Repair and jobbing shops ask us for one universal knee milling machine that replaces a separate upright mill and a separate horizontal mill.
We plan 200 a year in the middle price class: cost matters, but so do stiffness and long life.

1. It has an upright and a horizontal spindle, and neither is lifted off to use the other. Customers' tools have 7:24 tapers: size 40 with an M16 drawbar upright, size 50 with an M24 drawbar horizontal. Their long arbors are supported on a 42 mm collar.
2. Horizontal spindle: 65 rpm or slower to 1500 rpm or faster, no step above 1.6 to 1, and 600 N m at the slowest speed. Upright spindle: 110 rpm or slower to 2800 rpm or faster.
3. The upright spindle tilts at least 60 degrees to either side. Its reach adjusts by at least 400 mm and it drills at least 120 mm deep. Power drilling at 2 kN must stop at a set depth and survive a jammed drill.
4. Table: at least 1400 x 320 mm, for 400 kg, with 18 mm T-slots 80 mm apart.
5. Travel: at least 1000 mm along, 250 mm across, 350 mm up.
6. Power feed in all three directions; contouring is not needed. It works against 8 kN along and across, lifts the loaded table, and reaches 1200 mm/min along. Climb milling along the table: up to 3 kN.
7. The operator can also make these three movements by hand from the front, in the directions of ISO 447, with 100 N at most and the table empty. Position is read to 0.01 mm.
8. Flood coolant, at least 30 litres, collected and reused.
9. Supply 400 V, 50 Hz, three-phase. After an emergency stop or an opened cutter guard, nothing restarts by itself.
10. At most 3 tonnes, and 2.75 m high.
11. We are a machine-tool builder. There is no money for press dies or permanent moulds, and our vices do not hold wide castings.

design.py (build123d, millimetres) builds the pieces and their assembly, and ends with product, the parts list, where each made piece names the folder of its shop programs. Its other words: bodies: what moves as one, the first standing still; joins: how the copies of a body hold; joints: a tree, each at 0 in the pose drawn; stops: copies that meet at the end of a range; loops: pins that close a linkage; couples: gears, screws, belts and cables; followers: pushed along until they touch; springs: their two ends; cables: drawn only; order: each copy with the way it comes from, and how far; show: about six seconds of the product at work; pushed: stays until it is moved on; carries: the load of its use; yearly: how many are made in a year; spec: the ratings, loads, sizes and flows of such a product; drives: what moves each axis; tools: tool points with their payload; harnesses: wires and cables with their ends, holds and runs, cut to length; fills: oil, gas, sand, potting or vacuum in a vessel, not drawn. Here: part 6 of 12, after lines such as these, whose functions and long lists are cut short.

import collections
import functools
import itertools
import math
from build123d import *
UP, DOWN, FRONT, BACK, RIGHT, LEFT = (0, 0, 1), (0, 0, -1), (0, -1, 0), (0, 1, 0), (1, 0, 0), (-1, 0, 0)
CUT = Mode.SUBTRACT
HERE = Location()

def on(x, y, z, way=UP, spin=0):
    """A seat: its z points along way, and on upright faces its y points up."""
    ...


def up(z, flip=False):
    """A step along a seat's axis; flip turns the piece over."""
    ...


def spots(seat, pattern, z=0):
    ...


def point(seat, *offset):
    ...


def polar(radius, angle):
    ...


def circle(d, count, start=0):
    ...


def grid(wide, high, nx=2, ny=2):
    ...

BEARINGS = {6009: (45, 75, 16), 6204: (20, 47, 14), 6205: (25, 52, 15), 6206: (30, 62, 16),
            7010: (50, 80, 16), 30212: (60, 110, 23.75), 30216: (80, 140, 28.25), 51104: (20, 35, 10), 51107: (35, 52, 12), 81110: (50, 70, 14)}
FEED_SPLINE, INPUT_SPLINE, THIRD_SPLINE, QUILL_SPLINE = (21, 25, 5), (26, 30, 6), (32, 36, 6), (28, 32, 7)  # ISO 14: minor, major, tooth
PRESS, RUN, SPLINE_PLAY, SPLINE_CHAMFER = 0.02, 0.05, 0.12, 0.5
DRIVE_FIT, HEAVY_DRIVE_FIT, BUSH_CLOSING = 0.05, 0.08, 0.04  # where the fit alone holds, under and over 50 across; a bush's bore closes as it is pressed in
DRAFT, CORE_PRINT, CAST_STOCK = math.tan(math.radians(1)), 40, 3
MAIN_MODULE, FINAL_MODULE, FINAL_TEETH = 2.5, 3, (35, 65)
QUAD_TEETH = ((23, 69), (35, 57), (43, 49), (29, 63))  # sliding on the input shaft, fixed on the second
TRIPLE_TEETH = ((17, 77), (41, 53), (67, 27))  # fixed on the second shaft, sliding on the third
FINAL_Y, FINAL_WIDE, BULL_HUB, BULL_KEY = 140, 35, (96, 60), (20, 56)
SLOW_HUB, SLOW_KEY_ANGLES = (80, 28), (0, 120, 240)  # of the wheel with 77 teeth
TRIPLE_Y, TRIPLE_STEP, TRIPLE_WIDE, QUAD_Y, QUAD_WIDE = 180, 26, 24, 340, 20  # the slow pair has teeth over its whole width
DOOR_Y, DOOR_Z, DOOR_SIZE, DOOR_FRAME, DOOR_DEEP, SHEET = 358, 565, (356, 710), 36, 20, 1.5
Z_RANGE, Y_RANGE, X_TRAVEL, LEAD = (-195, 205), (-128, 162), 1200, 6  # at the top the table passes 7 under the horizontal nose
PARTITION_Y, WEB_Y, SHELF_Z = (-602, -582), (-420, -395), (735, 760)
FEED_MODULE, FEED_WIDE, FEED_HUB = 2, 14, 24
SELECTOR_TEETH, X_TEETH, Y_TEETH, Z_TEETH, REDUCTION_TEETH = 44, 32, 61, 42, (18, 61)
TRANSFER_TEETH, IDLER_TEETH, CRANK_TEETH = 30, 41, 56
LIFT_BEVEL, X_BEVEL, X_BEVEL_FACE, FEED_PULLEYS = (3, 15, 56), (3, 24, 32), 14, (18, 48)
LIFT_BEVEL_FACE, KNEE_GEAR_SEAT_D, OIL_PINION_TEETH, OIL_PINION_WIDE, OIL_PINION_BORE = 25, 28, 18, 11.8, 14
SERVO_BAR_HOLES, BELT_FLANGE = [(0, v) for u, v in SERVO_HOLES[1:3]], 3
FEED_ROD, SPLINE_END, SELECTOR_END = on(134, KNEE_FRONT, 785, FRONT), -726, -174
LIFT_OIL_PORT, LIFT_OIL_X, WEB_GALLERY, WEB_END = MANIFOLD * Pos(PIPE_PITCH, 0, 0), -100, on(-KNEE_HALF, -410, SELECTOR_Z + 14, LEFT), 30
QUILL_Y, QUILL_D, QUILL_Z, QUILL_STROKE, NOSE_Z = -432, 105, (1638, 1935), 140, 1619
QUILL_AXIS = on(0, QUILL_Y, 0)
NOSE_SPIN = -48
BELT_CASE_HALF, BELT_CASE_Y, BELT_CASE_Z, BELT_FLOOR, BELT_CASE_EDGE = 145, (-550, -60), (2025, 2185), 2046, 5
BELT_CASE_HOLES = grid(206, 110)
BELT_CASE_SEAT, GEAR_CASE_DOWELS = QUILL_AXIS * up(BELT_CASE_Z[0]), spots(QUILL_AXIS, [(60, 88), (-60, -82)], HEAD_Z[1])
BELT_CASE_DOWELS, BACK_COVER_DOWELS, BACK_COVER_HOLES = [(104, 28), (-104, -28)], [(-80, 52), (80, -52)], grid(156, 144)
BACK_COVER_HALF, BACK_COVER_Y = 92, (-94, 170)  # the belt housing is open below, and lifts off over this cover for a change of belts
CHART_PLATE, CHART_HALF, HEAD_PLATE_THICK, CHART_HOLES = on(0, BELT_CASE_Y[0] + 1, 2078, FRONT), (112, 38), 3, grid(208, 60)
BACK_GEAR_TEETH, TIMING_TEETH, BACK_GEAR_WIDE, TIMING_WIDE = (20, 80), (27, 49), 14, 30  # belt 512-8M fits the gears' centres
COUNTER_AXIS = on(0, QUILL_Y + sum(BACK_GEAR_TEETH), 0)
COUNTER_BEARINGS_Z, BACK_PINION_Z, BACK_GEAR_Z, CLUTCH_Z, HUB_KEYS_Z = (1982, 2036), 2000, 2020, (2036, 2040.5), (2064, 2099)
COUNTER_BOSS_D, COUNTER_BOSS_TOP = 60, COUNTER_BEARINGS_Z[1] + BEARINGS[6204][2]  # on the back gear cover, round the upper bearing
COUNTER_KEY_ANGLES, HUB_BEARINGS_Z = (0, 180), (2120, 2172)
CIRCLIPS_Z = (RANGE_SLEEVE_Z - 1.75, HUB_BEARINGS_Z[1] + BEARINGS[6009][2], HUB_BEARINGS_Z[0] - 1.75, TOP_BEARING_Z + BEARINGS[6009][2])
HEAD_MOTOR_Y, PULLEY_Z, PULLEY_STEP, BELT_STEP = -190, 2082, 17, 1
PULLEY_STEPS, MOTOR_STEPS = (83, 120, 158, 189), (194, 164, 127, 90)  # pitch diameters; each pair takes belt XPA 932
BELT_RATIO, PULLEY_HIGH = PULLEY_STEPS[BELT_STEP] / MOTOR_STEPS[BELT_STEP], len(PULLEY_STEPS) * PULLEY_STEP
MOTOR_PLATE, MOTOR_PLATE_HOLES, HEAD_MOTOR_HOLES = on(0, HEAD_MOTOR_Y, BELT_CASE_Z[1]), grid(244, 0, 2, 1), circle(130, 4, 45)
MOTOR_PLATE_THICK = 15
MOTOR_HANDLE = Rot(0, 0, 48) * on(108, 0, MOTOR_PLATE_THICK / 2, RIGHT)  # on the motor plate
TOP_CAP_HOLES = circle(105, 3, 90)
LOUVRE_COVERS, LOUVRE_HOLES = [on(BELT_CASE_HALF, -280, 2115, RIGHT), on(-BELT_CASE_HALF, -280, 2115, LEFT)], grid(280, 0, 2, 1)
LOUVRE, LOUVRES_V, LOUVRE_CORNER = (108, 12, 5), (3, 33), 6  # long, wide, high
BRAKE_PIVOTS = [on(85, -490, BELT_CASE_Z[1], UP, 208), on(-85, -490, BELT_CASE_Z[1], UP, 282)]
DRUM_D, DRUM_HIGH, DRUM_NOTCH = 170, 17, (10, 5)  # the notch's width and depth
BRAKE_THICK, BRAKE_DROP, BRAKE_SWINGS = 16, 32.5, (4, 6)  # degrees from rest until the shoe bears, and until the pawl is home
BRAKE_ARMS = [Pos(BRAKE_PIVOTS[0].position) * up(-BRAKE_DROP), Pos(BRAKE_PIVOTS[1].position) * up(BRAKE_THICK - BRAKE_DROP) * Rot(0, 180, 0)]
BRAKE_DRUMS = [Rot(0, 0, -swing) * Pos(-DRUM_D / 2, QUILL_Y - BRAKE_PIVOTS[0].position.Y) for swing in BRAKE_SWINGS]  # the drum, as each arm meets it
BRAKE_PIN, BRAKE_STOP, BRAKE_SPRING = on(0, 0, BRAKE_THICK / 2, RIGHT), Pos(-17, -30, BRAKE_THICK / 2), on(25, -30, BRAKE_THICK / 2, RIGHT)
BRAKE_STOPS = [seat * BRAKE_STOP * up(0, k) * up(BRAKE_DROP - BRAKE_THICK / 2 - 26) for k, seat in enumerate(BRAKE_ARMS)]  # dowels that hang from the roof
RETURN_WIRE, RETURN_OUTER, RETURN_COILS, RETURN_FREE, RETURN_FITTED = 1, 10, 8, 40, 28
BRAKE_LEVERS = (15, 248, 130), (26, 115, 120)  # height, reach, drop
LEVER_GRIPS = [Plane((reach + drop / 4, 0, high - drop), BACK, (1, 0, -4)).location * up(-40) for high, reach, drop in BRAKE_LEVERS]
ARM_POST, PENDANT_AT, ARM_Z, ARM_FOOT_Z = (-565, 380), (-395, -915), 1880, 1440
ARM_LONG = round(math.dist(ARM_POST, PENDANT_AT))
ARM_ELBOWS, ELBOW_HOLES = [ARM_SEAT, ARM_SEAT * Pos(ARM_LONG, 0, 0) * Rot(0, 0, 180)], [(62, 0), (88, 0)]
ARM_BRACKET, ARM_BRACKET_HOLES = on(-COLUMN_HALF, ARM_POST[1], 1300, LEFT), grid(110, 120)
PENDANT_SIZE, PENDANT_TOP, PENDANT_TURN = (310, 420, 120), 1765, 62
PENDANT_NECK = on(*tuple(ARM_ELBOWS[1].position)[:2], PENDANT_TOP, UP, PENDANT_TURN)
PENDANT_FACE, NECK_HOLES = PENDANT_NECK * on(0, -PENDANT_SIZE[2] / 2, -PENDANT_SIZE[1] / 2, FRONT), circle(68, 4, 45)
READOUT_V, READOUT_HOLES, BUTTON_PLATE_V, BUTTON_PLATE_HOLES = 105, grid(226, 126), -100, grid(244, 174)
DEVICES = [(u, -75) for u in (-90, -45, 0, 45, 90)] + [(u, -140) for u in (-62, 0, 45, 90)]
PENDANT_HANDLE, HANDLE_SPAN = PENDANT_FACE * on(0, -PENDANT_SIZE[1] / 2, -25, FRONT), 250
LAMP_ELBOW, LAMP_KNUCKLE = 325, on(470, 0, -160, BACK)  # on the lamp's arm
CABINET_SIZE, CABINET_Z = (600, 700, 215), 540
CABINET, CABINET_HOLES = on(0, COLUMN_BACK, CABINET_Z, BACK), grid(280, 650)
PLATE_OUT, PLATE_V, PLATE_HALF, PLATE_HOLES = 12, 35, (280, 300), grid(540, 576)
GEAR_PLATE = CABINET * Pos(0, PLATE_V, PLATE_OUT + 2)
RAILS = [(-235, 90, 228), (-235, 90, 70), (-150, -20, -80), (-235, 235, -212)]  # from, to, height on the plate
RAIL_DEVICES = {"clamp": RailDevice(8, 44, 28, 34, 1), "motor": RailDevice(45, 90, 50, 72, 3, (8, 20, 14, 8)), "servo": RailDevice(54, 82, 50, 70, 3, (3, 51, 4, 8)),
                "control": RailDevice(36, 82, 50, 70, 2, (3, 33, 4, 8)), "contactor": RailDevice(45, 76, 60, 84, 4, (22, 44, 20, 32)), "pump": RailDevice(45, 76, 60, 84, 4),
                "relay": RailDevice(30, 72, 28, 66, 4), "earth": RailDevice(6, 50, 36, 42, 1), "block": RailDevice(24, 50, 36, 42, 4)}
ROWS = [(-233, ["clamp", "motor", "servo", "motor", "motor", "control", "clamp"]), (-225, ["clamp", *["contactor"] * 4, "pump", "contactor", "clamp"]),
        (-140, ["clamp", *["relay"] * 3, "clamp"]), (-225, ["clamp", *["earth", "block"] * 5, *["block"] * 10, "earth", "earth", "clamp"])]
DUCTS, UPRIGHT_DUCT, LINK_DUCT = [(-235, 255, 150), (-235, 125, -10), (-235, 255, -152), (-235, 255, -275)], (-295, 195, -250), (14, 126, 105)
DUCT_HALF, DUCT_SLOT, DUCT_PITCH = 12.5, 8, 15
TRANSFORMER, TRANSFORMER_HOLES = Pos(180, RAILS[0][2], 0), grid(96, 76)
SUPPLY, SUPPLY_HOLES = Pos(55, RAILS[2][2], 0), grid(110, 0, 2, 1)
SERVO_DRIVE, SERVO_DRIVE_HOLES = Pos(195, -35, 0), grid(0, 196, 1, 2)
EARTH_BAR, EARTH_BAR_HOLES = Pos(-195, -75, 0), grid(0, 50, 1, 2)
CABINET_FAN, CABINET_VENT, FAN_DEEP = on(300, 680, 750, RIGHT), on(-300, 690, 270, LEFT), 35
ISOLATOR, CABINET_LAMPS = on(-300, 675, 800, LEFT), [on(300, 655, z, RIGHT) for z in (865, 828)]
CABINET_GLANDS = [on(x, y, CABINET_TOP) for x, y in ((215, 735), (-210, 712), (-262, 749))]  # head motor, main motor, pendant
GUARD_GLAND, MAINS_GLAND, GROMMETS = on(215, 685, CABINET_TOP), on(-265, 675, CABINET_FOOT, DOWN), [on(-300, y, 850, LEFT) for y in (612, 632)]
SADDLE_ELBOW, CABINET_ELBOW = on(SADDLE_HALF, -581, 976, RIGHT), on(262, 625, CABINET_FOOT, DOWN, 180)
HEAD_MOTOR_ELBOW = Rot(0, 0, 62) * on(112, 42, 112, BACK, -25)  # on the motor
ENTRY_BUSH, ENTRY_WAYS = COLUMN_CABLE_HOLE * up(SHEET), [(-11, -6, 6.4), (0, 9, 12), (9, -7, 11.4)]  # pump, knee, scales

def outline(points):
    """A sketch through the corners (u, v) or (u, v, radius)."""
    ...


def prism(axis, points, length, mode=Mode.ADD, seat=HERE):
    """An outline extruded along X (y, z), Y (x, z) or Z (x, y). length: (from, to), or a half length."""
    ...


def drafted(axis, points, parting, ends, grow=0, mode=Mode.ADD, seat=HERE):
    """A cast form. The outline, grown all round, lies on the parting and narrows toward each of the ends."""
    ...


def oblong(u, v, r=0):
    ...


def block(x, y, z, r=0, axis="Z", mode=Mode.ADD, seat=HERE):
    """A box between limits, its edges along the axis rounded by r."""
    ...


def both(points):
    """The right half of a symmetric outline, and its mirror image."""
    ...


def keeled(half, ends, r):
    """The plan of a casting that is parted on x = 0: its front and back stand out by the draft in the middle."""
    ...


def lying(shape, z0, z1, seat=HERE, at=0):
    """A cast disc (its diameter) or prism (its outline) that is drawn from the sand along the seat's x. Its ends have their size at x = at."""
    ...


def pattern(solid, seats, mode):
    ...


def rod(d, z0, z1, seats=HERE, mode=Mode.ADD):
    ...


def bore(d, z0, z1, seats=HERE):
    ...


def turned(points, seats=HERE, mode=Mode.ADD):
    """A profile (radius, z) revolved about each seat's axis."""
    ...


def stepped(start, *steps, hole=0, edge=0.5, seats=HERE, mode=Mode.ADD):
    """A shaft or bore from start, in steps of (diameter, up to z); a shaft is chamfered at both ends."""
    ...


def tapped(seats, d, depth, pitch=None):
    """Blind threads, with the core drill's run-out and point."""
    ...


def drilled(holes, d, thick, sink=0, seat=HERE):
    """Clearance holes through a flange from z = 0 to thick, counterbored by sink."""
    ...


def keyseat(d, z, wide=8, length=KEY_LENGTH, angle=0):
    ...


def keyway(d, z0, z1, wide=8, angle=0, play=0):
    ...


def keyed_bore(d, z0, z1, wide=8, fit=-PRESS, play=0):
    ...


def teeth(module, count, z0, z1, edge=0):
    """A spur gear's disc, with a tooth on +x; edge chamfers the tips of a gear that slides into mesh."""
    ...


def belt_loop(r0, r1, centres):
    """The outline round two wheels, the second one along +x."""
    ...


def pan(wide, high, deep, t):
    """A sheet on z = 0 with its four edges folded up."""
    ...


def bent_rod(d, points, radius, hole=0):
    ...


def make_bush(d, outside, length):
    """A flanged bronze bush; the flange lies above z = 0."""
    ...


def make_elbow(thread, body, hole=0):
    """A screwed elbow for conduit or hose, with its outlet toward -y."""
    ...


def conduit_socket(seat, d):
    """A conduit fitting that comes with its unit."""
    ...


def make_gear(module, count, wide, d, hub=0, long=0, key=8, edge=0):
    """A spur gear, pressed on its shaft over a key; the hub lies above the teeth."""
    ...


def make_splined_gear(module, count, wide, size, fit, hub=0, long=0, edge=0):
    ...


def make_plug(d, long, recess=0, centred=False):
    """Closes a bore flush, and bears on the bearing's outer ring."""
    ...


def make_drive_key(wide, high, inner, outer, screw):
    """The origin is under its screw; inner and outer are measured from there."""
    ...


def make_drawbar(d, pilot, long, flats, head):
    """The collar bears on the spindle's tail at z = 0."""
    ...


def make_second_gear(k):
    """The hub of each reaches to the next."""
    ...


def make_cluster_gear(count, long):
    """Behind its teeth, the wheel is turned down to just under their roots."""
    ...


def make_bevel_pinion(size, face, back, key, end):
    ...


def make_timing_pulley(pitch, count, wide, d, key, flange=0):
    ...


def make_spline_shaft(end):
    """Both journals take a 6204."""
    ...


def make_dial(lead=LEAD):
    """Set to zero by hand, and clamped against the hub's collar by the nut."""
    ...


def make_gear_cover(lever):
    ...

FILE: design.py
def make_countershaft():
    with BuildPart() as shaft:
        stepped(COUNTER_BEARINGS_Z[0], (20, COUNTER_BEARINGS_Z[0] + 14), (26, COUNTER_BEARINGS_Z[1]), (20, PULLEY_Z - 1))
        teeth(2, BACK_GEAR_TEETH[0], BACK_PINION_Z, BACK_PINION_Z + BACK_GEAR_WIDE + 1, edge=1)
        for angle in COUNTER_KEY_ANGLES:
            keyseat(20, HUB_KEYS_Z[0], 6, angle=angle)
    return shaft.part


def belt_steps(steps, *above):
    """SPA grooves, and the profile above them."""
    points = []
    for k, pitch_d in enumerate(steps):
        r, z = pitch_d / 2 + 2.8, (k + 0.5) * PULLEY_STEP
        points += [(r, z - PULLEY_STEP / 2), (r, z - 6.4), (r - 14, z - 1.9), (r - 14, z + 1.9), (r, z + 6.4), (r, z + PULLEY_STEP / 2)]
    turned([(0, 0), *points, *above])


def make_spindle_pulley():
    """The brake drum stands on it, and the bearing sleeve reaches down into it."""
    top = PULLEY_HIGH + DRUM_HIGH
    with BuildPart() as pulley:
        belt_steps(PULLEY_STEPS, (DRUM_D / 2, PULLEY_HIGH), (DRUM_D / 2, top), (0, top))
        bore(92, CIRCLIPS_Z[2] - PULLEY_Z, top)
        keyed_bore(45, 0, CIRCLIPS_Z[2] - PULLEY_Z)
        block(DRUM_D, DRUM_NOTCH[0] / 2, (top - DRUM_NOTCH[1], top), mode=CUT, seat=Rot(0, 0, -NOSE_SPIN))
    return pulley.part


def make_motor_pulley():
    with BuildPart() as pulley:
        belt_steps(MOTOR_STEPS, (0, PULLEY_HIGH))
        keyed_bore(28, 0, PULLEY_HIGH)
    return pulley.part


def make_v_belt():
    """Round the spindle pulley at the origin, and the motor pulley along +y."""
    radii, centres = [steps[BELT_STEP] / 2 + 2.8 for steps in (PULLEY_STEPS, MOTOR_STEPS)], HEAD_MOTOR_Y - QUILL_Y
    lean = math.degrees(math.asin((radii[1] - radii[0]) / centres))
    with BuildPart() as belt:
        for r, seat, wrap in zip(radii, (Rot(0, 0, 180 + lean), Pos(0, centres, 0) * Rot(0, 0, -lean)), (180 - 2 * lean, 180 + 2 * lean)):
            face = outline([(r, -6.4), (r, 6.4), (r - 10, 3.18), (r - 10, -3.18)]).moved(seat * Plane.XZ.location)
            revolve(face, Axis(seat.position, UP), wrap)
            extrude(face, polar(centres, lean)[0], dir=Plane(seat * Plane.XZ.location).z_dir)
    return belt.part


BELT_TAIL_Y, SIGHT_SLOT = -215, oblong((-478, -462), (2052, 2096), 7)
CHART_RECESS = oblong(CHART_HALF[0] + 0.5, CHART_HALF[1] + 0.5, 4.5)


def belt_case_casting():
    """Parted on x = 0."""
    (y0, y1), (z0, z1), half = BELT_CASE_Y, BELT_CASE_Z, BELT_CASE_HALF
    lying(keeled(half, (BELT_TAIL_Y - 30, y1 - 1), 14), z0, z1 + CAST_STOCK, at=half)
    belly = [(half - 45, z0 + 15, 30), (half, z0 + 27), (half, z0 - 10)]  # drawn in below the motor
    prism("Y", [(0, z0 + 13), *both(belly)], 600, CUT)
    lying(keeled(half, (y0 + 1, BELT_TAIL_Y), 14), z0 - CAST_STOCK, z1 + CAST_STOCK, at=half)
    lying(keeled(72, (y0 - 2.5, y0 + 8), 1), 2125, 2176, at=36)  # pad for the name


def belt_room():
    """The belt housing's core, with its prints in both windows."""
    (y0, y1), inside = BELT_CASE_Y, BELT_CASE_HALF - 10
    with BuildPart() as room:
        block(inside, (y0 + 10, y1 - 10), (BELT_FLOOR + 14, BELT_CASE_Z[1] - 16), 8)
        block(inside, (y0 + 10, BELT_TAIL_Y - 15), (BELT_FLOOR, BELT_FLOOR + 14), 8)
        rod(RETURN_OUTER + 3, 0, RETURN_FITTED, [seat * BRAKE_SPRING for seat in BRAKE_ARMS])  # seats of the return springs
        for seat in LOUVRE_COVERS:
            drafted("Z", oblong(128, 53, 10), -10, [CORE_PRINT], seat=seat)
    return room.part


def back_cover_outline(gap=0):
    return oblong(BACK_COVER_HALF + gap, (BACK_COVER_Y[0] - gap, BACK_COVER_Y[1] + gap), 16 + gap)


def make_back_gear_cover():
    """Dowelled to the gear housing, it carries the countershaft's upper bearing."""
    thick, high, counter = BELT_FLOOR - BELT_CASE_Z[0], COUNTER_BOSS_TOP - BELT_CASE_Z[0], QUILL_AXIS.inverse() * COUNTER_AXIS
    with BuildPart() as cover:
        prism("Z", back_cover_outline(), (0, thick))
        rod(COUNTER_BOSS_D, thick, high, counter)
        stepped(0, (172, CLUTCH_Z[0] - BELT_CASE_Z[0]), (54, thick), mode=CUT)
        bore(47, 0, high, counter)
        bore(10, 0, thick, spots(HERE, BACK_COVER_DOWELS))
        drilled(BACK_COVER_HOLES, 6, thick, 7)
    return cover.part


def make_belt_housing():
    z0, z1 = BELT_CASE_Z
    with BuildPart() as housing:
        belt_case_casting()
        block(200, 600, BELT_CASE_Z, mode=Mode.INTERSECT)
        fillet(housing.faces().sort_by(Axis.Z)[-1].edges(), BELT_CASE_EDGE)
        add(belt_room(), mode=CUT)
        bore(6, -11, 0, [p for seat in LOUVRE_COVERS for p in spots(seat, LOUVRE_HOLES)])
        prism("X", SIGHT_SLOT, (BELT_CASE_HALF - 11, BELT_CASE_HALF), CUT)
        prism("Z", CHART_RECESS, (0, HEAD_PLATE_THICK), CUT, CHART_PLATE)
        bore(4, -10, 0, spots(CHART_PLATE, CHART_HOLES))
        prism("Z", back_cover_outline(1), (0, BELT_FLOOR - z0 + 1), CUT, BELT_CASE_SEAT)
        bore(10, 0, 15, spots(BELT_CASE_SEAT, BELT_CASE_DOWELS))
        bore(88, PULLEY_Z, z1, QUILL_AXIS)
        bore(MOTOR_STEPS[0] + 8, -17, 0, MOTOR_PLATE)
        bore(10, -17, 0, spots(MOTOR_PLATE, MOTOR_PLATE_HOLES))
        bore(6, z1 - 17, z1, spots(QUILL_AXIS, TOP_CAP_HOLES))
        bore(10.1, -17, 0, BRAKE_PIVOTS)
        bore(10, 9, 26, BRAKE_STOPS)
        drilled(BELT_CASE_HOLES, 8, z1 - z0, z1 - BELT_FLOOR + 9, QUILL_AXIS * up(z0))
    return housing.part


def make_chart_plate():
    with BuildPart() as plate:
        block(*CHART_HALF, (0, HEAD_PLATE_THICK), 4)
        drilled(CHART_HOLES, 4, HEAD_PLATE_THICK)
    return plate.part


def make_bearing_sleeve():
    """Its shoulder lies between the two bearings of the pulley hub; the top cap clamps its flange."""
    (low, high), wide = HUB_BEARINGS_Z, BEARINGS[6009][2]
    with BuildPart() as sleeve:
        stepped(low, (88 - RUN, BELT_CASE_Z[1]), (94 - RUN, high + wide))
        stepped(low, (75, low + wide), (68, high), (75, high + wide), mode=CUT)
    return sleeve.part


def make_top_cap():
    with BuildPart() as cap:
        stepped(0.1, (122, 8), (72, 14))
        stepped(0, (94, CIRCLIPS_Z[1] - BELT_CASE_Z[1]), (62, 9), (36, 14), mode=CUT)
        drilled(TOP_CAP_HOLES, 6, 8, 3)
    return cap.part


def make_louvre_cover():
    long, wide, high = LOUVRE
    root, crest = [(side * long / 2, end * wide / 2, 0) for side in (-1, 1) for end in (-1, 1)], [(side * (long / 2 - high), -wide / 2, high) for side in (-1, 1)]
    sides = [[root[0], root[1], root[3], root[2]], [root[0], root[2], *crest[::-1]], [root[1], root[3], *crest[::-1]], [*root[:2], crest[0]], [*root[2:], crest[1]]]
    hood = Solid(Shell([Face(Wire.make_polygon(side)) for side in sides]))
    with BuildPart() as cover:
        block(150, 62, (0, SHEET), LOUVRE_CORNER)
        pattern(hood, [Pos(0, v, SHEET) for v in LOUVRES_V], Mode.ADD)
        pattern(hood, [Pos(0, v, 0) for v in LOUVRES_V], CUT)
        drilled(LOUVRE_HOLES, 6, SHEET)
    return cover.part


def make_head_lever(k):
    high, reach, _ = BRAKE_LEVERS[k]
    with BuildPart() as lever:
        bent_rod(10, [(0, 0, -BRAKE_DROP), (0, 0, high), (reach, 0, high), tuple(point(LEVER_GRIPS[k], 0, 0, 18))], 12)
        bore(4, -6, 6, BRAKE_PIVOTS[k].inverse() * BRAKE_ARMS[k] * BRAKE_PIN)
    return lever.part


@functools.cache
def make_lever_grip():
    with BuildPart() as grip:
        turned([(0, 0), (7, 0), (9.5, 42, 3), (0, 42)])
        tapped(up(0, True), 10, 20)
    return grip.part


@functools.cache
def make_lever_collar():
    with BuildPart() as collar:
        stepped(0, (20, 2), hole=10, edge=0)
    return collar.part

def brake_arm(k, gap):
    """Pinned to its lever. The pivot lies on the drum's tangent, so that the drum does not draw the arm in, whichever way it turns."""
    prism("Z", [(-12, -40, 4), (30, -40, 2), (30, -20, 4), (12, -6, 12), (12, 6, 20), (22, 78, 3), (-4, 78), (-4, 36, 20), (-12, 4, 12)], (0, BRAKE_THICK))
    bore(DRUM_D + 2 * gap, 0, BRAKE_THICK, BRAKE_DRUMS[k])
    bore(10, 0, BRAKE_THICK)
    bore(4, -18, 18, BRAKE_PIN)
    bore(RETURN_OUTER + 1, 0, 6, BRAKE_SPRING)


def make_brake_shoe():
    with BuildPart() as shoe:
        brake_arm(0, 0)
    return shoe.part


def make_lock_pawl():
    """Held in a notch of the drum while the drawbar is turned."""
    with BuildPart() as pawl:
        brake_arm(1, 4)
        block((DRUM_D / 2 - 4, DRUM_D / 2 + 6), DRUM_NOTCH[0] / 2 - 0.6, (0, DRUM_NOTCH[1] + 1), 1, seat=BRAKE_DRUMS[1])
    return pawl.part


def make_return_spring():
    with BuildPart() as spring:
        stepped(0, (RETURN_OUTER, RETURN_FITTED), hole=RETURN_OUTER - 2 * RETURN_WIRE, edge=0)
    return spring.part


MOTOR_SWING = (-3, 9)  # degrees about the bolt: the motor goes back by 6 to tighten the belt, and comes forward by 19 to shift it


def motor_slot():
    with BuildSketch() as slot:
        with BuildLine():
            way = CenterArc(MOTOR_PLATE_HOLES[0], math.dist(*MOTOR_PLATE_HOLES), MOTOR_SWING[0], MOTOR_SWING[1] - MOTOR_SWING[0])
        SlotArc(way, 12)
    return slot.face()


def make_motor_plate():
    with BuildPart() as plate:
        rod(216, 0, MOTOR_PLATE_THICK)
        block((-140, 0), 24, (0, MOTOR_PLATE_THICK), 18)
        block((0, 140), (-30, 56), (0, MOTOR_PLATE_THICK), 18)
        fillet([edge for edge in plate.edges().filter_by(Axis.Z) if abs(edge.center().X) < 108], 11)
        bore(110, 0, MOTOR_PLATE_THICK)
        drilled(MOTOR_PLATE_HOLES[:1], 10, MOTOR_PLATE_THICK)
        extrude(motor_slot(), MOTOR_PLATE_THICK, dir=UP, mode=CUT)
        drilled(HEAD_MOTOR_HOLES, 8, MOTOR_PLATE_THICK, 9, up(MOTOR_PLATE_THICK, True))
        tapped(MOTOR_HANDLE, 8, 16)
    return plate.part


def make_motor_handle():
    with BuildPart() as handle:
        rod(8, -14, 80)
        with Locations((0, 0, 88)):
            Sphere(15)
    return handle.part


def make_head_motor():
    """Face and spigot as IEC 112 B14."""
    with BuildPart() as motor:
        turned([(0, -3.5), (55, -3.5), (55, 0), (99, 0), (99, 195), (105, 198), (105, 264, 8), (0, 264)])
        block((90, 128), 42, (85, 180), 8, "X", seat=Rot(0, 0, 62))
        add(make_elbow(25, 28).moved(HEAD_MOTOR_ELBOW))
        bore(28.2, -4, 200)
        bore(8, 0, 16, spots(HERE, HEAD_MOTOR_HOLES))
        for d in (70, 110, 150):  # air inlet
            stepped(261, (d + 22, 264), hole=d, mode=CUT)
    return motor.part


def make_head_motor_shaft():
    with BuildPart() as shaft:
        stepped(-116, (28, 195))
        block((10, 17), 4, (-110, -55))
    return shaft.part


# ======== Pendant and lamp
POST_SOCKET, BRACKET_FOOT = ARM_BRACKET.inverse() * on(*ARM_POST, ARM_FOOT_Z), 18


def arm_bracket_casting():
    """z runs out of the column's side; parted on x = 0."""
    _, top, out = POST_SOCKET.position
    lying(keeled(75, (-79, 79), 10), -CAST_STOCK, BRACKET_FOOT + 1.5, at=75)
    drafted("X", [(-75, 10), (78, 10), (78, out - 45, 10), (top - 2, out - 40), (top - 2, out + 85), (top - 12, out + 85)], 0, (-22, 22))
    lying(96, -24, 56 + CAST_STOCK, POST_SOCKET * Rot(0, 0, 90))


def make_arm_bracket():
    with BuildPart() as bracket:
        arm_bracket_casting()
        block(80, 90, (-10, 0), mode=CUT)
        for side in (-1, 1):  # milled under the screws
            block((side * 40, side * 80), 90, (BRACKET_FOOT, BRACKET_FOOT + 5), mode=CUT)
        stepped(-190, (36, -10), (76, 56), (100, 65), seats=POST_SOCKET, mode=CUT)
        drilled(ARM_BRACKET_HOLES, 12, BRACKET_FOOT)
    return bracket.part


def swivel_grooves(top):
    """Two screws, seated tight on the elbow, each reach into a groove of their own."""
    for seat in ELBOW_SCREWS:
        middle = top + 20 + seat.position.Z
        stepped(middle - 3.1, (80, middle + 3.1), hole=65.5, mode=CUT)


def make_arm_post():
    high = ARM_Z - 20 - ARM_FOOT_Z
    with BuildPart() as post:
        stepped(-10, (76 + HEAVY_DRIVE_FIT, high), hole=60)
        swivel_grooves(high)
    return post.part


ELBOW_SCREWS, ELBOW_LEVER = [on(0, -43.4, -44, FRONT), on(0, 43.4, -30, BACK)], Rot(0, 0, -30) * on(44, 0, -54, RIGHT)
SWIVEL_LEVERS = [seat * ELBOW_LEVER * up(out) * Rot(0, 0, angle) for seat, out, angle in zip(ARM_ELBOWS, (4.05, 4), (150, -120))]
NECK_STOP = ARM_ELBOWS[1] * on(0, 37.8, -44, BACK)  # ends the swivel, to spare the cables


def make_arm_elbow():
    with BuildPart() as elbow:
        turned([(0, -62), (44, -62), (44, 46, 20), (0, 46)])
        block((0, 104), 37, 45.5, 9, "X")
        block((46, 104), 30.2, 40.2, 6.2, "X", CUT)
        stepped(-62, (76.2, -20), (56, 30), mode=CUT)
        block((0, 47), 22, (-15, 30), 5, "X", CUT)
        drilled(ELBOW_HOLES, 6, 6, 1, up(-40, True))
        stepped(-10, (6, 0), (13, 2), seats=ELBOW_SCREWS, mode=CUT)
        bore(6, -10, 1, ELBOW_LEVER)
    return elbow.part


def make_arm_tube():
    with BuildPart() as tube:
        block((46, ARM_LONG - 46), 30, 40, 6, "X")
        block((46, ARM_LONG - 46), 27, 37, 3, "X", CUT)
        bore(6, -40, -36, spots(HERE, ELBOW_HOLES + [(ARM_LONG - u, v) for u, v in ELBOW_HOLES]))
    return tube.part


def make_pendant_neck():
    high = ARM_Z - 20 - PENDANT_TOP
    with BuildPart() as neck:
        stepped(0, (88, high - 42.2), (76, high - 0.2), hole=48)
        swivel_grooves(high)
        bore(6, -15, 0, PENDANT_NECK.inverse() * NECK_STOP)
        tapped(spots(up(0, True), NECK_HOLES), 6, 14)
    return neck.part


PENDANT_BACK_SCREWS = [on(side * PENDANT_SIZE[0] / 2, v, 10 - PENDANT_SIZE[2], way) for side, way in ((1, RIGHT), (-1, LEFT)) for v in (-150, 150)]


def make_pendant_box():
    """Drawn from inside: the front lies on z = 0, and the top is at -y."""
    wide, high, deep = PENDANT_SIZE
    face = up(0, True)
    with BuildPart() as box:
        pan(wide, high, deep, 2)
        block(106, 58, (-2, 0), 2, mode=CUT, seat=face * Pos(0, READOUT_V, 0))
        block(114, 76, (-2, 0), 2, mode=CUT, seat=face * Pos(0, BUTTON_PLATE_V, 0))
        bore(4, -2, 0, spots(face * Pos(0, READOUT_V, 0), READOUT_HOLES) + spots(face * Pos(0, BUTTON_PLATE_V, 0), BUTTON_PLATE_HOLES))
        neck = face * PENDANT_FACE.inverse() * PENDANT_NECK * up(-2)
        bore(48, 0, 2, neck)
        drilled(NECK_HOLES, 6, 2, seat=neck)
        drilled(grid(HANDLE_SPAN, 0, 2, 1), 6, 2, seat=on(0, high / 2, 25, FRONT))
        bore(4.5, -2, 0, [face * seat for seat in PENDANT_BACK_SCREWS])
    return box.part


def make_pendant_back():
    wide, high, deep = PENDANT_SIZE
    with BuildPart() as back:
        pan(wide - 4, high - 4.6, 18, 2)
        bore(4, -4, 0, [up(deep) * seat for seat in PENDANT_BACK_SCREWS])
    return back.part


def make_pendant_handle():
    half = HANDLE_SPAN / 2
    with BuildPart() as handle:
        bent_rod(14, [(-half, 0, 0), (-half, 0, 22), (-half, 35, 55), (half, 35, 55), (half, 0, 22), (half, 0, 0)], 20)
        tapped(spots(up(0, True), grid(HANDLE_SPAN, 0, 2, 1)), 6, 12)
    return handle.part


def make_button_plate():
    with BuildPart() as plate:
        block(128, 93, (0, 2), 4)
        bore(22.5, 0, 2, spots(Pos(0, -BUTTON_PLATE_V, 0), DEVICES))
        drilled(BUTTON_PLATE_HOLES, 4, 2)
    return plate.part


def make_readout():
    with BuildPart() as readout:
        block(105, 57, (-45, 0), 3)
        block(120, 70, (0, 3), 3)
        for v in (48, 20, -8):  # displays
            block((-104, -16), (v - 10, v + 10), (2, 3), mode=CUT)
        block((22, 104), (42, 56), (2, 3), mode=CUT)
        keys = [(18 + 16 * i, 28 - 16 * j) for i in range(6) for j in range(5)] + [(-46 + 16 * i, -52) for i in range(10)] + [(-4, v) for v in (48, 20, -8)]
        pattern(Solid.make_box(12, 12, 1.5, Plane((-6, -6, 3))), spots(HERE, keys), Mode.ADD)
        drilled(READOUT_HOLES, 4, 3)
    return readout.part


@functools.cache
def make_panel_device(kind):
    """A 22 mm lamp, button, selector, potentiometer or mushroom button."""
    head = {"lamp": [(11, 6), (11, 15, 7), (0, 15)], "button": [(11, 6), (11, 10, 1), (0, 10)], "selector": [(12, 6), (12, 10), (0, 10)],
            "knob": [(10, 6), (9, 28, 2), (0, 28)], "mushroom": [(11, 6), (11, 20), (20, 20), (20, 34, 6), (0, 34)]}[kind]
    with BuildPart() as device:
        turned([(0, -42), (10, -42), (10, -14), (11, -14), (11, 0), (14.5, 0), (14.5, 6, 1.5), *head])
        if kind == "selector":
            block(3.5, 13, (9, 26), 2)
    return device.part


LAMP_SCREW = on(-46, 62, -15, LEFT)


def make_lamp_base():
    with BuildPart() as base:
        extrude(belt_loop(46, 16, 62).moved(on(0, 62, -30, UP, -90)), 30, dir=UP)
        bore(76.1, -30, 0, Pos(0, 62, 0))
        bore(8, -10, 1, LAMP_SCREW)
        rod(14, 0, 26)
        bore(7, -30, 26)
    return base.part


def make_lamp_arm():
    knuckle = LAMP_KNUCKLE.position
    with BuildPart() as arm:
        rod(28, 0, 40)
        bore(14.1, 0, 27)
        bent_rod(16, [(10, 0, 30), (LAMP_ELBOW, 0, 30), tuple(knuckle)], 12)
        rod(44, -12, 12, [on(LAMP_ELBOW, 0, 28, BACK), LAMP_KNUCKLE])
        bore(12.1, -12, 12, LAMP_KNUCKLE)
    return arm.part


def make_lamp_head():
    """It turns on the knuckle's pin along z."""
    barrel = Plane((-70, -72, -15), x_dir=(-0.58, -0.3, 0), z_dir=(0.3, -0.58, 0.76)).location
    with BuildPart() as head:
        stepped(-16, (30, -12.1), (12, 12.1), (40, 26))
        rod(18, 0, 70, Plane((-8, -10, 25), z_dir=(-62, -62, -12)).location)
        turned([(0, -55), (52, -55, 10), (54, 42), (61, 42), (61, 58, 3), (47, 58), (47, 54), (0, 54)], barrel)
        pattern(Solid.make_box(10, 3, 88, Plane((49, -1.5, -45))), [barrel * Rot(0, 0, a) for a in range(12, 372, 24)], Mode.ADD)
        rod(17, 53, 56, spots(barrel, circle(66, 8) + [(0, 0)]))
        rod(5, 53, 55.5, spots(barrel, circle(34, 4, 45)))  # the screws of the lens plate
        pattern(Solid.make_box(4, 12, 14, Plane((59, -6, 42))), [barrel * Rot(0, 0, a) for a in range(30, 360, 30)], Mode.ADD)  # lugs on the bezel
        bent_rod(9, [tuple(point(barrel, *p)) for p in ((48, 0, -30), (92, 0, -25), (92, 0, 45), (52, 0, 50))], 9)
    return head.part


# ======== Cabinet. On its plate, x runs to the right as seen through the open door.
def make_cabinet():
    inside = CABINET.inverse()
    with BuildPart() as cabinet:
        pan(*CABINET_SIZE, SHEET)
        drilled(CABINET_HOLES, 8, SHEET)
        for seat in (CABINET_FAN, CABINET_VENT):
            block(46, 46, (-SHEET, 0), mode=CUT, seat=inside * seat)
        bore(22.5, -SHEET, 0, [inside * seat for seat in (ISOLATOR, *CABINET_LAMPS)])
        for d, seats in ((32.5, CABINET_GLANDS), (20.5, (GUARD_GLAND, MAINS_GLAND, CABINET_ELBOW)), (10, GROMMETS), (41, [ENTRY_BUSH])):
            bore(d, -SHEET, 0, [inside * seat for seat in seats])
    return cabinet.part


def on_rails(kind):
    """The seats of one kind of device."""
    return [GEAR_PLATE * Pos(u + sum(RAIL_DEVICES[other].wide for other in row[:k]), rail[2], 0) for rail, (u, row) in zip(RAILS, ROWS) for k in range(len(row)) if row[k] == kind]


def rail_holes(start, end, v):
    return [(start + 8, v), (end - 8, v)]


RAIL_HOLES = [p for rail in RAILS for p in rail_holes(*rail)]
DUCT_HOLES = [p for duct in DUCTS for p in rail_holes(*duct)] + [(u, v) for duct in (UPRIGHT_DUCT, LINK_DUCT) for v, u in rail_holes(*duct)]
UNIT_SCREWS = spots(TRANSFORMER, TRANSFORMER_HOLES) + spots(SUPPLY, SUPPLY_HOLES) + spots(SERVO_DRIVE, SERVO_DRIVE_HOLES) + spots(EARTH_BAR, EARTH_BAR_HOLES)


def make_mounting_plate():
    with BuildPart() as plate:
        block(*PLATE_HALF, (-2, 0), 3)
        drilled(PLATE_HOLES, 6, 2, seat=up(-2))
        bore(4, -2, 0, spots(HERE, RAIL_HOLES + DUCT_HOLES) + UNIT_SCREWS)
    return plate.part


@functools.cache
def make_din_rail(run):
    with BuildPart() as rail:  # 35 x 7.5
        prism("X", both([(13.5, 0), (13.5, 6.5), (17.5, 6.5), (17.5, 7.5), (12.5, 7.5), (12.5, 1)]), run[:2])
        drilled(rail_holes(*run[:2], 0), 4, 1)
    return rail.part


@functools.cache
def make_duct(run, mouths=()):
    """mouths: where the fingers are broken out for another duct."""
    with BuildPart() as duct:
        prism("X", both([(12.5, 0), (12.5, 39.8), (12, 39.8), (12, 42), (12.5, 42), (12.5, 45), (11, 45), (11, 2)]), run[:2])
        slots = [Pos(u, 0, 0) for u in range(run[0] + DUCT_SLOT, run[1] - DUCT_SLOT) if u % DUCT_PITCH == 0]
        pattern(Solid.make_box(DUCT_SLOT, 30, 42, Plane((-DUCT_SLOT / 2, -15, 6))), slots, CUT)
        for u in mouths:
            block((u - DUCT_HALF, u + DUCT_HALF), (-15, 0), (6, 46), mode=CUT)
        drilled(rail_holes(*run[:2], 0), 4, 2)
    return duct.part


@functools.cache
def make_duct_lid(run):
    with BuildPart() as lid:
        prism("X", both([(12.5, 45), (12.5, 42), (12, 42), (12.5, 40), (13.7, 40), (13.7, 46.5)]), run[:2])
    return lid.part


@functools.cache
def make_rail_device(kind):
    """Switchgear that clips on the rail: terminals on the shoulders, and a block on the nose."""
    wide, high, shoulder, deep, poles, front = RAIL_DEVICES[kind]
    with BuildPart() as device:
        prism("X", both([(high / 2, 3), (high / 2, shoulder), (0.28 * high, shoulder), (0.28 * high, deep)]), (0, wide))
        prism("X", both([(14, 3), (14, 6.5), (17.5, 6.5), (17.5, 7.5)]), (0, wide), CUT)
        bore(min(6, 0.6 * wide / poles), shoulder - 5, shoulder, spots(HERE, [((k + 0.5) * wide / poles, side * 0.39 * high) for k in range(poles) for side in (-1, 1)]))
        if front:
            block(front[:2], front[2], (deep, deep + front[3]))
    return device.part


def make_transformer():
    with BuildPart() as transformer:
        block(56, 45, (0, 2))
        block(57, 30, (2, 100))
        block(36, 44, (18, 84), 10)
        block(24, (-48, -30), (84, 106))
        drilled(TRANSFORMER_HOLES, 4, 2)
    return transformer.part


def make_supply():
    with BuildPart() as supply:
        block(60, 8, (0, 2))
        block(49.5, 41, (0, 30))
        bore(6, 29, 30, spots(HERE, grid(80, 60, 8, 6)))
        drilled(SUPPLY_HOLES, 4, 2)
    return supply.part


def make_servo_drive():
    with BuildPart() as drive:
        block(40, 104, (0, 2))
        block(40, 90, (0, 180), 2)
        for u in (-34, -26, -18):  # heat sink
            block((u, u + 4), 90, (6, 110), mode=CUT)
        block((-30, -14), (-70, 10), (180, 194))
        block((4, 22), (-60, -5), (180, 198))
        drilled(SERVO_DRIVE_HOLES, 4, 2)
    return drive.part


def make_earth_bar():
    with BuildPart() as bar:
        block(7, 31, (0, 2))
        block(7, 19, (2, 12))
        rod(7, 12, 15, spots(HERE, grid(0, 27, 1, 4)))
        drilled(EARTH_BAR_HOLES, 4, 2)
    return bar.part


def make_vent(deep):
    """A louvred filter that snaps into a 92 mm cut-out; the deep one holds a fan."""
    with BuildPart() as vent:
        block(45.9, 45.9, (-deep, 0))
        block(56, 56, (0, 6), 5)
        prism("Y", both([(46.5, -SHEET), (45.8, -8)]), 10)  # catches
        for v in range(-40, 41, 10):
            block(46, (v - 2.5, v + 2.5), (2, 6), mode=CUT)
    return vent.part


def make_isolator():
    with BuildPart() as isolator:
        rod(22, -45, 0)
        block(32, 32, (0, 16), 5)
        rod(50, 16, 24)
        block(7, 27, (24, 42), 4)
    return isolator.part


def make_isolator_block():
    with BuildPart() as contacts:
        block(24, 27, (0, 48), 3)
        bore(22, 0, 45)
        bore(7, 43, 48, spots(HERE, grid(28, 40, 3, 2)))
    return contacts.part


# ======== Motors and pump, to their data sheets
IEC_MOTOR_P = 250  # flange diameter
IEC_MOTOR_LA = 13  # flange thickness
IEC_MOTOR_BOLTS = 215  # bolt circle M, four holes at 45 degrees
IEC_MOTOR_HOLE = 15  # thread of the holes in B14, clear hole in B5
IEC_MOTOR_N = 180  # spigot diameter j6
IEC_MOTOR_T = 4  # spigot height
IEC_MOTOR_NECK = 180  # diameter behind the flange
IEC_MOTOR_D = 28  # shaft diameter
IEC_MOTOR_E = 60  # shaft length from the flange's face
IEC_MOTOR_F = 8  # key width
IEC_MOTOR_GA = 31  # shaft's underside to the key's top
IEC_MOTOR_KEY = 50  # key length
IEC_MOTOR_TAP = 10  # centre thread in the shaft's end
IEC_MOTOR_AC = 220  # housing diameter over the fins
IEC_MOTOR_LB = 332  # length behind the flange's face
IEC_MOTOR_AD = 164  # axis to the top of the terminal box
IEC_MOTOR_BOX = 112  # terminal box width and length
IEC_MOTOR_ENTRY = on(IEC_MOTOR_BOX / 2, 133, -124, RIGHT)


def make_iec_motor_housing():
    front, back = -0.19 * IEC_MOTOR_AC - IEC_MOTOR_LA, -IEC_MOTOR_LB + 0.4 * IEC_MOTOR_AC  # the finned part
    with BuildPart() as housing:
        with BuildSketch(Plane.XY.offset(front)):
            Circle(IEC_MOTOR_AC * 0.44)
            with PolarLocations(IEC_MOTOR_AC * 0.45, 36):
                Rectangle(IEC_MOTOR_AC * 0.1, IEC_MOTOR_AC * 0.018)
            Circle(IEC_MOTOR_AC / 2, mode=Mode.INTERSECT)
        extrude(amount=back - front)
        with Locations((0, 0, front)):
            Cylinder(IEC_MOTOR_AC * 0.48, IEC_MOTOR_AC * 0.12, align=(Align.CENTER, Align.CENTER, Align.MAX))  # front shield
            Cylinder(IEC_MOTOR_NECK / 2, -front, align=(Align.CENTER, Align.CENTER, Align.MIN))
        with Locations((0, 0, -IEC_MOTOR_LA / 2)):
            Cylinder(IEC_MOTOR_P / 2, IEC_MOTOR_LA)
        with Locations((0, 0, IEC_MOTOR_T / 2)):
            Cylinder(IEC_MOTOR_N / 2, IEC_MOTOR_T)
        with PolarLocations(IEC_MOTOR_BOLTS / 2, 4, 45):
            Cylinder(IEC_MOTOR_HOLE / 2, 2 * IEC_MOTOR_LA, mode=Mode.SUBTRACT)
        with Locations((0, IEC_MOTOR_AD - 1, front - IEC_MOTOR_BOX * 0.62)):
            Box(IEC_MOTOR_BOX, IEC_MOTOR_AD - IEC_MOTOR_AC * 0.4, IEC_MOTOR_BOX, align=(Align.CENTER, Align.MAX, Align.CENTER))  # terminal box
        with Locations((0, IEC_MOTOR_AD - 4, front - IEC_MOTOR_BOX * 0.62)):
            Box(IEC_MOTOR_BOX + 4, 8, IEC_MOTOR_BOX + 4)  # its lid
            with GridLocations(IEC_MOTOR_BOX - 10, 0.1, 2, 1):
                with Locations((0, 4, IEC_MOTOR_BOX / 2 - 5), (0, 4, 5 - IEC_MOTOR_BOX / 2)):
                    Box(6, 2, 6, mode=Mode.SUBTRACT)  # screws, sunk
        conduit_socket(IEC_MOTOR_ENTRY, 28)
        Cylinder(IEC_MOTOR_D / 2 + 0.1, 3 * IEC_MOTOR_LB, mode=Mode.SUBTRACT)
        add(iec_motor_cowl())
    return housing.part


def iec_motor_cowl():
    with BuildPart() as cowl:
        with Locations((0, 0, -IEC_MOTOR_LB)):
            Cylinder(IEC_MOTOR_AC / 2, IEC_MOTOR_AC * 0.4, align=(Align.CENTER, Align.CENTER, Align.MIN))
        fillet(cowl.edges().group_by(Axis.Z)[0], IEC_MOTOR_AC * 0.05)
        with Locations((0, 0, 3 - IEC_MOTOR_LB)):
            Cylinder(IEC_MOTOR_AC * 0.47, IEC_MOTOR_AC, align=(Align.CENTER, Align.CENTER, Align.MIN), mode=Mode.SUBTRACT)
        with BuildSketch(Plane.XY.offset(-IEC_MOTOR_LB)):
            for k in (0.36, 0.3, 0.24, 0.18, 0.12):
                Circle(IEC_MOTOR_AC * (k + 0.018))
                Circle(IEC_MOTOR_AC * (k - 0.018), mode=Mode.SUBTRACT)
            with PolarLocations(0, 3):
                Rectangle(IEC_MOTOR_AC, IEC_MOTOR_AC * 0.04, mode=Mode.SUBTRACT)  # spokes
        extrude(amount=4, mode=Mode.SUBTRACT)  # air grille
    return cowl.part


def make_iec_motor_shaft():
    with BuildPart() as shaft:
        with Locations((0, 0, IEC_MOTOR_E)):
            Cylinder(IEC_MOTOR_D / 2, IEC_MOTOR_E + IEC_MOTOR_LB - 0.1 * IEC_MOTOR_AC, align=(Align.CENTER, Align.CENTER, Align.MAX))
        chamfer(shaft.edges().group_by(Axis.Z)[-1], IEC_MOTOR_D * 0.05)
        with Locations((0, IEC_MOTOR_GA - IEC_MOTOR_D / 2, IEC_MOTOR_E / 2)):
            Box(IEC_MOTOR_F, IEC_MOTOR_D / 2, IEC_MOTOR_KEY, align=(Align.CENTER, Align.MAX, Align.CENTER))  # key
        with Locations((0, 0, IEC_MOTOR_E)):
            Cylinder(IEC_MOTOR_TAP / 2, 4 * IEC_MOTOR_TAP, mode=Mode.SUBTRACT)
        with Locations((0, 0, -IEC_MOTOR_LB + 0.2 * IEC_MOTOR_AC)):
            Cylinder(IEC_MOTOR_AC * 0.1, IEC_MOTOR_AC * 0.16)  # fan
            with PolarLocations(IEC_MOTOR_AC * 0.22, 7):
                Box(IEC_MOTOR_AC * 0.28, 3, IEC_MOTOR_AC * 0.16)
    return shaft.part


SERVO_MOTOR_SQ = 130  # flange square
SERVO_MOTOR_BOLTS = 145  # bolt circle, four holes at 45 degrees
SERVO_MOTOR_HOLE = 9  # clear hole
SERVO_MOTOR_N = 110  # spigot diameter h7
SERVO_MOTOR_T = 6  # spigot height
SERVO_MOTOR_LA = 12  # flange thickness
SERVO_MOTOR_D = 22  # shaft diameter h6
SERVO_MOTOR_E = 55  # shaft length from the flange's face
SERVO_MOTOR_F = 8  # key width
SERVO_MOTOR_TAP = 6  # centre thread
SERVO_MOTOR_LB = 156  # length behind the flange's face
SERVO_MOTOR_ENC = 90  # encoder cover, width


def make_servo_motor_housing():
    top = (Align.CENTER, Align.CENTER, Align.MAX)
    with BuildPart() as housing:
        Box(SERVO_MOTOR_SQ, SERVO_MOTOR_SQ, SERVO_MOTOR_LB - 0.3 * SERVO_MOTOR_ENC, align=top)
        chamfer(housing.edges().filter_by(Axis.Z), 0.06 * SERVO_MOTOR_SQ)
        with Locations((0, 0, -SERVO_MOTOR_LA)):
            with PolarLocations(SERVO_MOTOR_BOLTS / 2, 4, 45):
                Cylinder(SERVO_MOTOR_HOLE, SERVO_MOTOR_LB, align=top, mode=Mode.SUBTRACT)  # room for the screws
        with Locations((0, 0, 0.3 * SERVO_MOTOR_ENC - SERVO_MOTOR_LB)):
            Box(SERVO_MOTOR_ENC, SERVO_MOTOR_ENC, 0.3 * SERVO_MOTOR_ENC, align=top)  # encoder cover
        with Locations((0, 0, SERVO_MOTOR_T / 2)):
            Cylinder(SERVO_MOTOR_N / 2, SERVO_MOTOR_T)
        with PolarLocations(SERVO_MOTOR_BOLTS / 2, 4, 45):
            Cylinder(SERVO_MOTOR_HOLE / 2, 3 * SERVO_MOTOR_LA, mode=Mode.SUBTRACT)
        with Locations((0, SERVO_MOTOR_SQ / 2, -0.55 * SERVO_MOTOR_LB), (0, SERVO_MOTOR_SQ / 2, 0.45 * SERVO_MOTOR_ENC - SERVO_MOTOR_LB)):
            Box(0.3 * SERVO_MOTOR_SQ, 0.3 * SERVO_MOTOR_SQ, 0.2 * SERVO_MOTOR_ENC)  # plug bases
        with Locations((0, 0, SERVO_MOTOR_T)):
            Cylinder(SERVO_MOTOR_D / 2 + 0.1, SERVO_MOTOR_T + 0.8 * SERVO_MOTOR_LB, align=top, mode=Mode.SUBTRACT)
    return housing.part


def make_servo_motor_shaft():
    with BuildPart() as shaft:
        with Locations((0, 0, SERVO_MOTOR_E)):
            Cylinder(SERVO_MOTOR_D / 2, SERVO_MOTOR_E + 0.75 * SERVO_MOTOR_LB, align=(Align.CENTER, Align.CENTER, Align.MAX))
        chamfer(shaft.edges().group_by(Axis.Z)[-1], SERVO_MOTOR_D * 0.04)
        with Locations((0, SERVO_MOTOR_D / 2 + 0.4 * SERVO_MOTOR_F, 0.58 * SERVO_MOTOR_E)):
            Box(SERVO_MOTOR_F, SERVO_MOTOR_D / 2, 0.6 * SERVO_MOTOR_E, align=(Align.CENTER, Align.MAX, Align.CENTER))  # key
        with Locations((0, 0, SERVO_MOTOR_E)):
            Cylinder(SERVO_MOTOR_TAP / 2, 4 * SERVO_MOTOR_TAP, mode=Mode.SUBTRACT)
    return shaft.part


COOLANT_PUMP_CUT = 100  # hole in the lid
COOLANT_PUMP_PCD = 115  # bolt circle, four holes at 45 degrees
COOLANT_PUMP_HOLE = 7  # bolt hole
COOLANT_PUMP_FD = 130  # flange diameter
COOLANT_PUMP_DEEP = 120  # immersion depth
COOLANT_PUMP_FOOT = 96  # impeller housing diameter
COOLANT_PUMP_MOTOR = 100  # motor diameter
COOLANT_PUMP_UP = 150  # height over the lid
COOLANT_PUMP_PORT = 26.44  # outlet, female pipe thread
COOLANT_PUMP_REACH = 70  # axis to the outlet's face


def make_coolant_pump():
    low, high = (Align.CENTER, Align.CENTER, Align.MIN), (Align.CENTER, Align.CENTER, Align.MAX)
    z = 10 + COOLANT_PUMP_PORT / 2 + 6
    with BuildPart() as pump:
        Cylinder(COOLANT_PUMP_FD / 2, 10, align=low)
        Cylinder(COOLANT_PUMP_CUT * 0.36, 2 * z, align=low)
        with Locations((0, 0, 2 * z)):
            Cylinder(COOLANT_PUMP_MOTOR / 2, COOLANT_PUMP_UP - 2 * z, align=low)
        fillet(pump.edges().group_by(Axis.Z)[-1], 8)
        with Locations((0, -COOLANT_PUMP_MOTOR / 2 - 14, z + COOLANT_PUMP_UP / 2)):
            Box(64, 44, 64)  # terminal box
        with Locations(Location((0, 0, z), (0, 90, 0))):
            Cylinder(COOLANT_PUMP_PORT / 2 + 5, COOLANT_PUMP_REACH, align=low)
        with Locations(Location((COOLANT_PUMP_REACH - 7.5, 0, z), (0, 90, 0))):
            Cylinder(COOLANT_PUMP_PORT / 2, 15, mode=Mode.SUBTRACT)
        Cylinder(COOLANT_PUMP_CUT * 0.25, COOLANT_PUMP_DEEP, align=high)  # stem
        with Locations((0, 0, -COOLANT_PUMP_DEEP)):
            Cylinder(COOLANT_PUMP_FOOT / 2, COOLANT_PUMP_CUT * 0.4, align=low)
            Cylinder(COOLANT_PUMP_FOOT * 0.2, 10, align=low, mode=Mode.SUBTRACT)  # intake
        with Locations((0, 0, 5)):
            with PolarLocations(COOLANT_PUMP_PCD / 2, 4, 45):
                Cylinder(COOLANT_PUMP_HOLE / 2, 10, mode=Mode.SUBTRACT)
    return pump.part


# ======== The pieces that follow one of the patterns above
def make_bull_gear():
    return make_gear(FINAL_MODULE, FINAL_TEETH[1], FINAL_WIDE, 70, *BULL_HUB, key=BULL_KEY[0])


def make_main_drive_key():
    return make_drive_key(25.4, 25, 13.5, 13, 10)


def make_main_drawbar():
    return make_drawbar(24, 27, 520, 24, 30)


def make_second_gear_63():
    return make_second_gear(5)


def make_second_gear_49():
    return make_second_gear(4)


def make_second_gear_57():
    return make_second_gear(3)


def make_second_gear_69():
    return make_second_gear(2)


def make_second_gear_67():
    return make_second_gear(1)


def make_second_gear_41():
    return make_second_gear(0)


def make_final_pinion():
    return make_splined_gear(FINAL_MODULE, FINAL_TEETH[0], FINAL_WIDE, THIRD_SPLINE, -PRESS)


def make_triple_gear_53():
    return make_cluster_gear(TRIPLE_TEETH[1][1], TRIPLE_WIDE)


def make_triple_gear_77():
    """The thin hub allows no deeper key, so three share the torque."""
    with BuildPart() as gear:
        add(make_gear(MAIN_MODULE, TRIPLE_TEETH[0][1], TRIPLE_WIDE, 50, *SLOW_HUB, edge=1))
        for angle in SLOW_KEY_ANGLES[1:]:
            keyway(50, 0, SLOW_HUB[1], angle=angle)
    return gear.part


def make_quad_gear_35():
    return make_cluster_gear(QUAD_TEETH[1][0], QUAD_WIDE)


def make_quad_gear_43():
    return make_cluster_gear(QUAD_TEETH[2][0], QUAD_WIDE)


def make_quad_gear_29():
    return make_cluster_gear(QUAD_TEETH[3][0], QUAD_WIDE)


def make_web_bush():
    with BuildPart() as bush:
        add(make_bush(20, 26 + DRIVE_FIT, 25))
        bore(3, 0, 14, on(0, 0, WEB_GALLERY.position.Y - WEB_Y[1], FRONT))
    return bush.part


def make_lift_bush():
    """Its groove lets the oil down to the thrust bearing and the screw."""
    with BuildPart() as bush:
        add(make_bush(35, 41 + DRIVE_FIT, 25))
        block((0, 18.8), 2, (-25, 5), mode=CUT)
    return bush.part


def make_lift_pinion():
    return make_bevel_pinion(LIFT_BEVEL, LIFT_BEVEL_FACE, 90, 133, 145)


def make_transfer_gear():
    return make_gear(FEED_MODULE, TRANSFER_TEETH, FEED_WIDE, 20, 36, FEED_HUB, 6)


def make_reduction_gear():
    return make_splined_gear(FEED_MODULE, REDUCTION_TEETH[1], FEED_WIDE, FEED_SPLINE, -PRESS, 40, FEED_HUB)


def make_crank_gear():
    return make_gear(FEED_MODULE, CRANK_TEETH, FEED_WIDE, 25, 40, FEED_HUB)


def make_knee_feed_gear():
    return make_gear(FEED_MODULE, Z_TEETH, FEED_WIDE, KNEE_GEAR_SEAT_D, 45, FEED_HUB, edge=1)


def make_table_dial():
    return make_dial(LEAD * X_BEVEL[1] / X_BEVEL[2])


def make_selector_shaft():
    return make_spline_shaft(SELECTOR_END)


def make_cross_feed_gear():
    return make_gear(FEED_MODULE, Y_TEETH, FEED_WIDE, 25, 40, FEED_HUB, edge=1)


def make_table_feed_gear():
    return make_splined_gear(FEED_MODULE, X_TEETH, FEED_WIDE, FEED_SPLINE, -PRESS, edge=1)


def make_table_shaft():
    return make_spline_shaft(SPLINE_END)


def make_knee_large_plug():
    return make_plug(64, 6, 38, centred=True)


def make_knee_small_plug():
    return make_plug(54, 6, centred=True)


def make_servo_pulley():
    return make_timing_pulley(8, FEED_PULLEYS[0], 28, 22, 8, BELT_FLANGE)


def make_feed_lever_cover():
    return make_gear_cover(True)

def make_oil_filler_cover():
    return make_gear_cover(False)
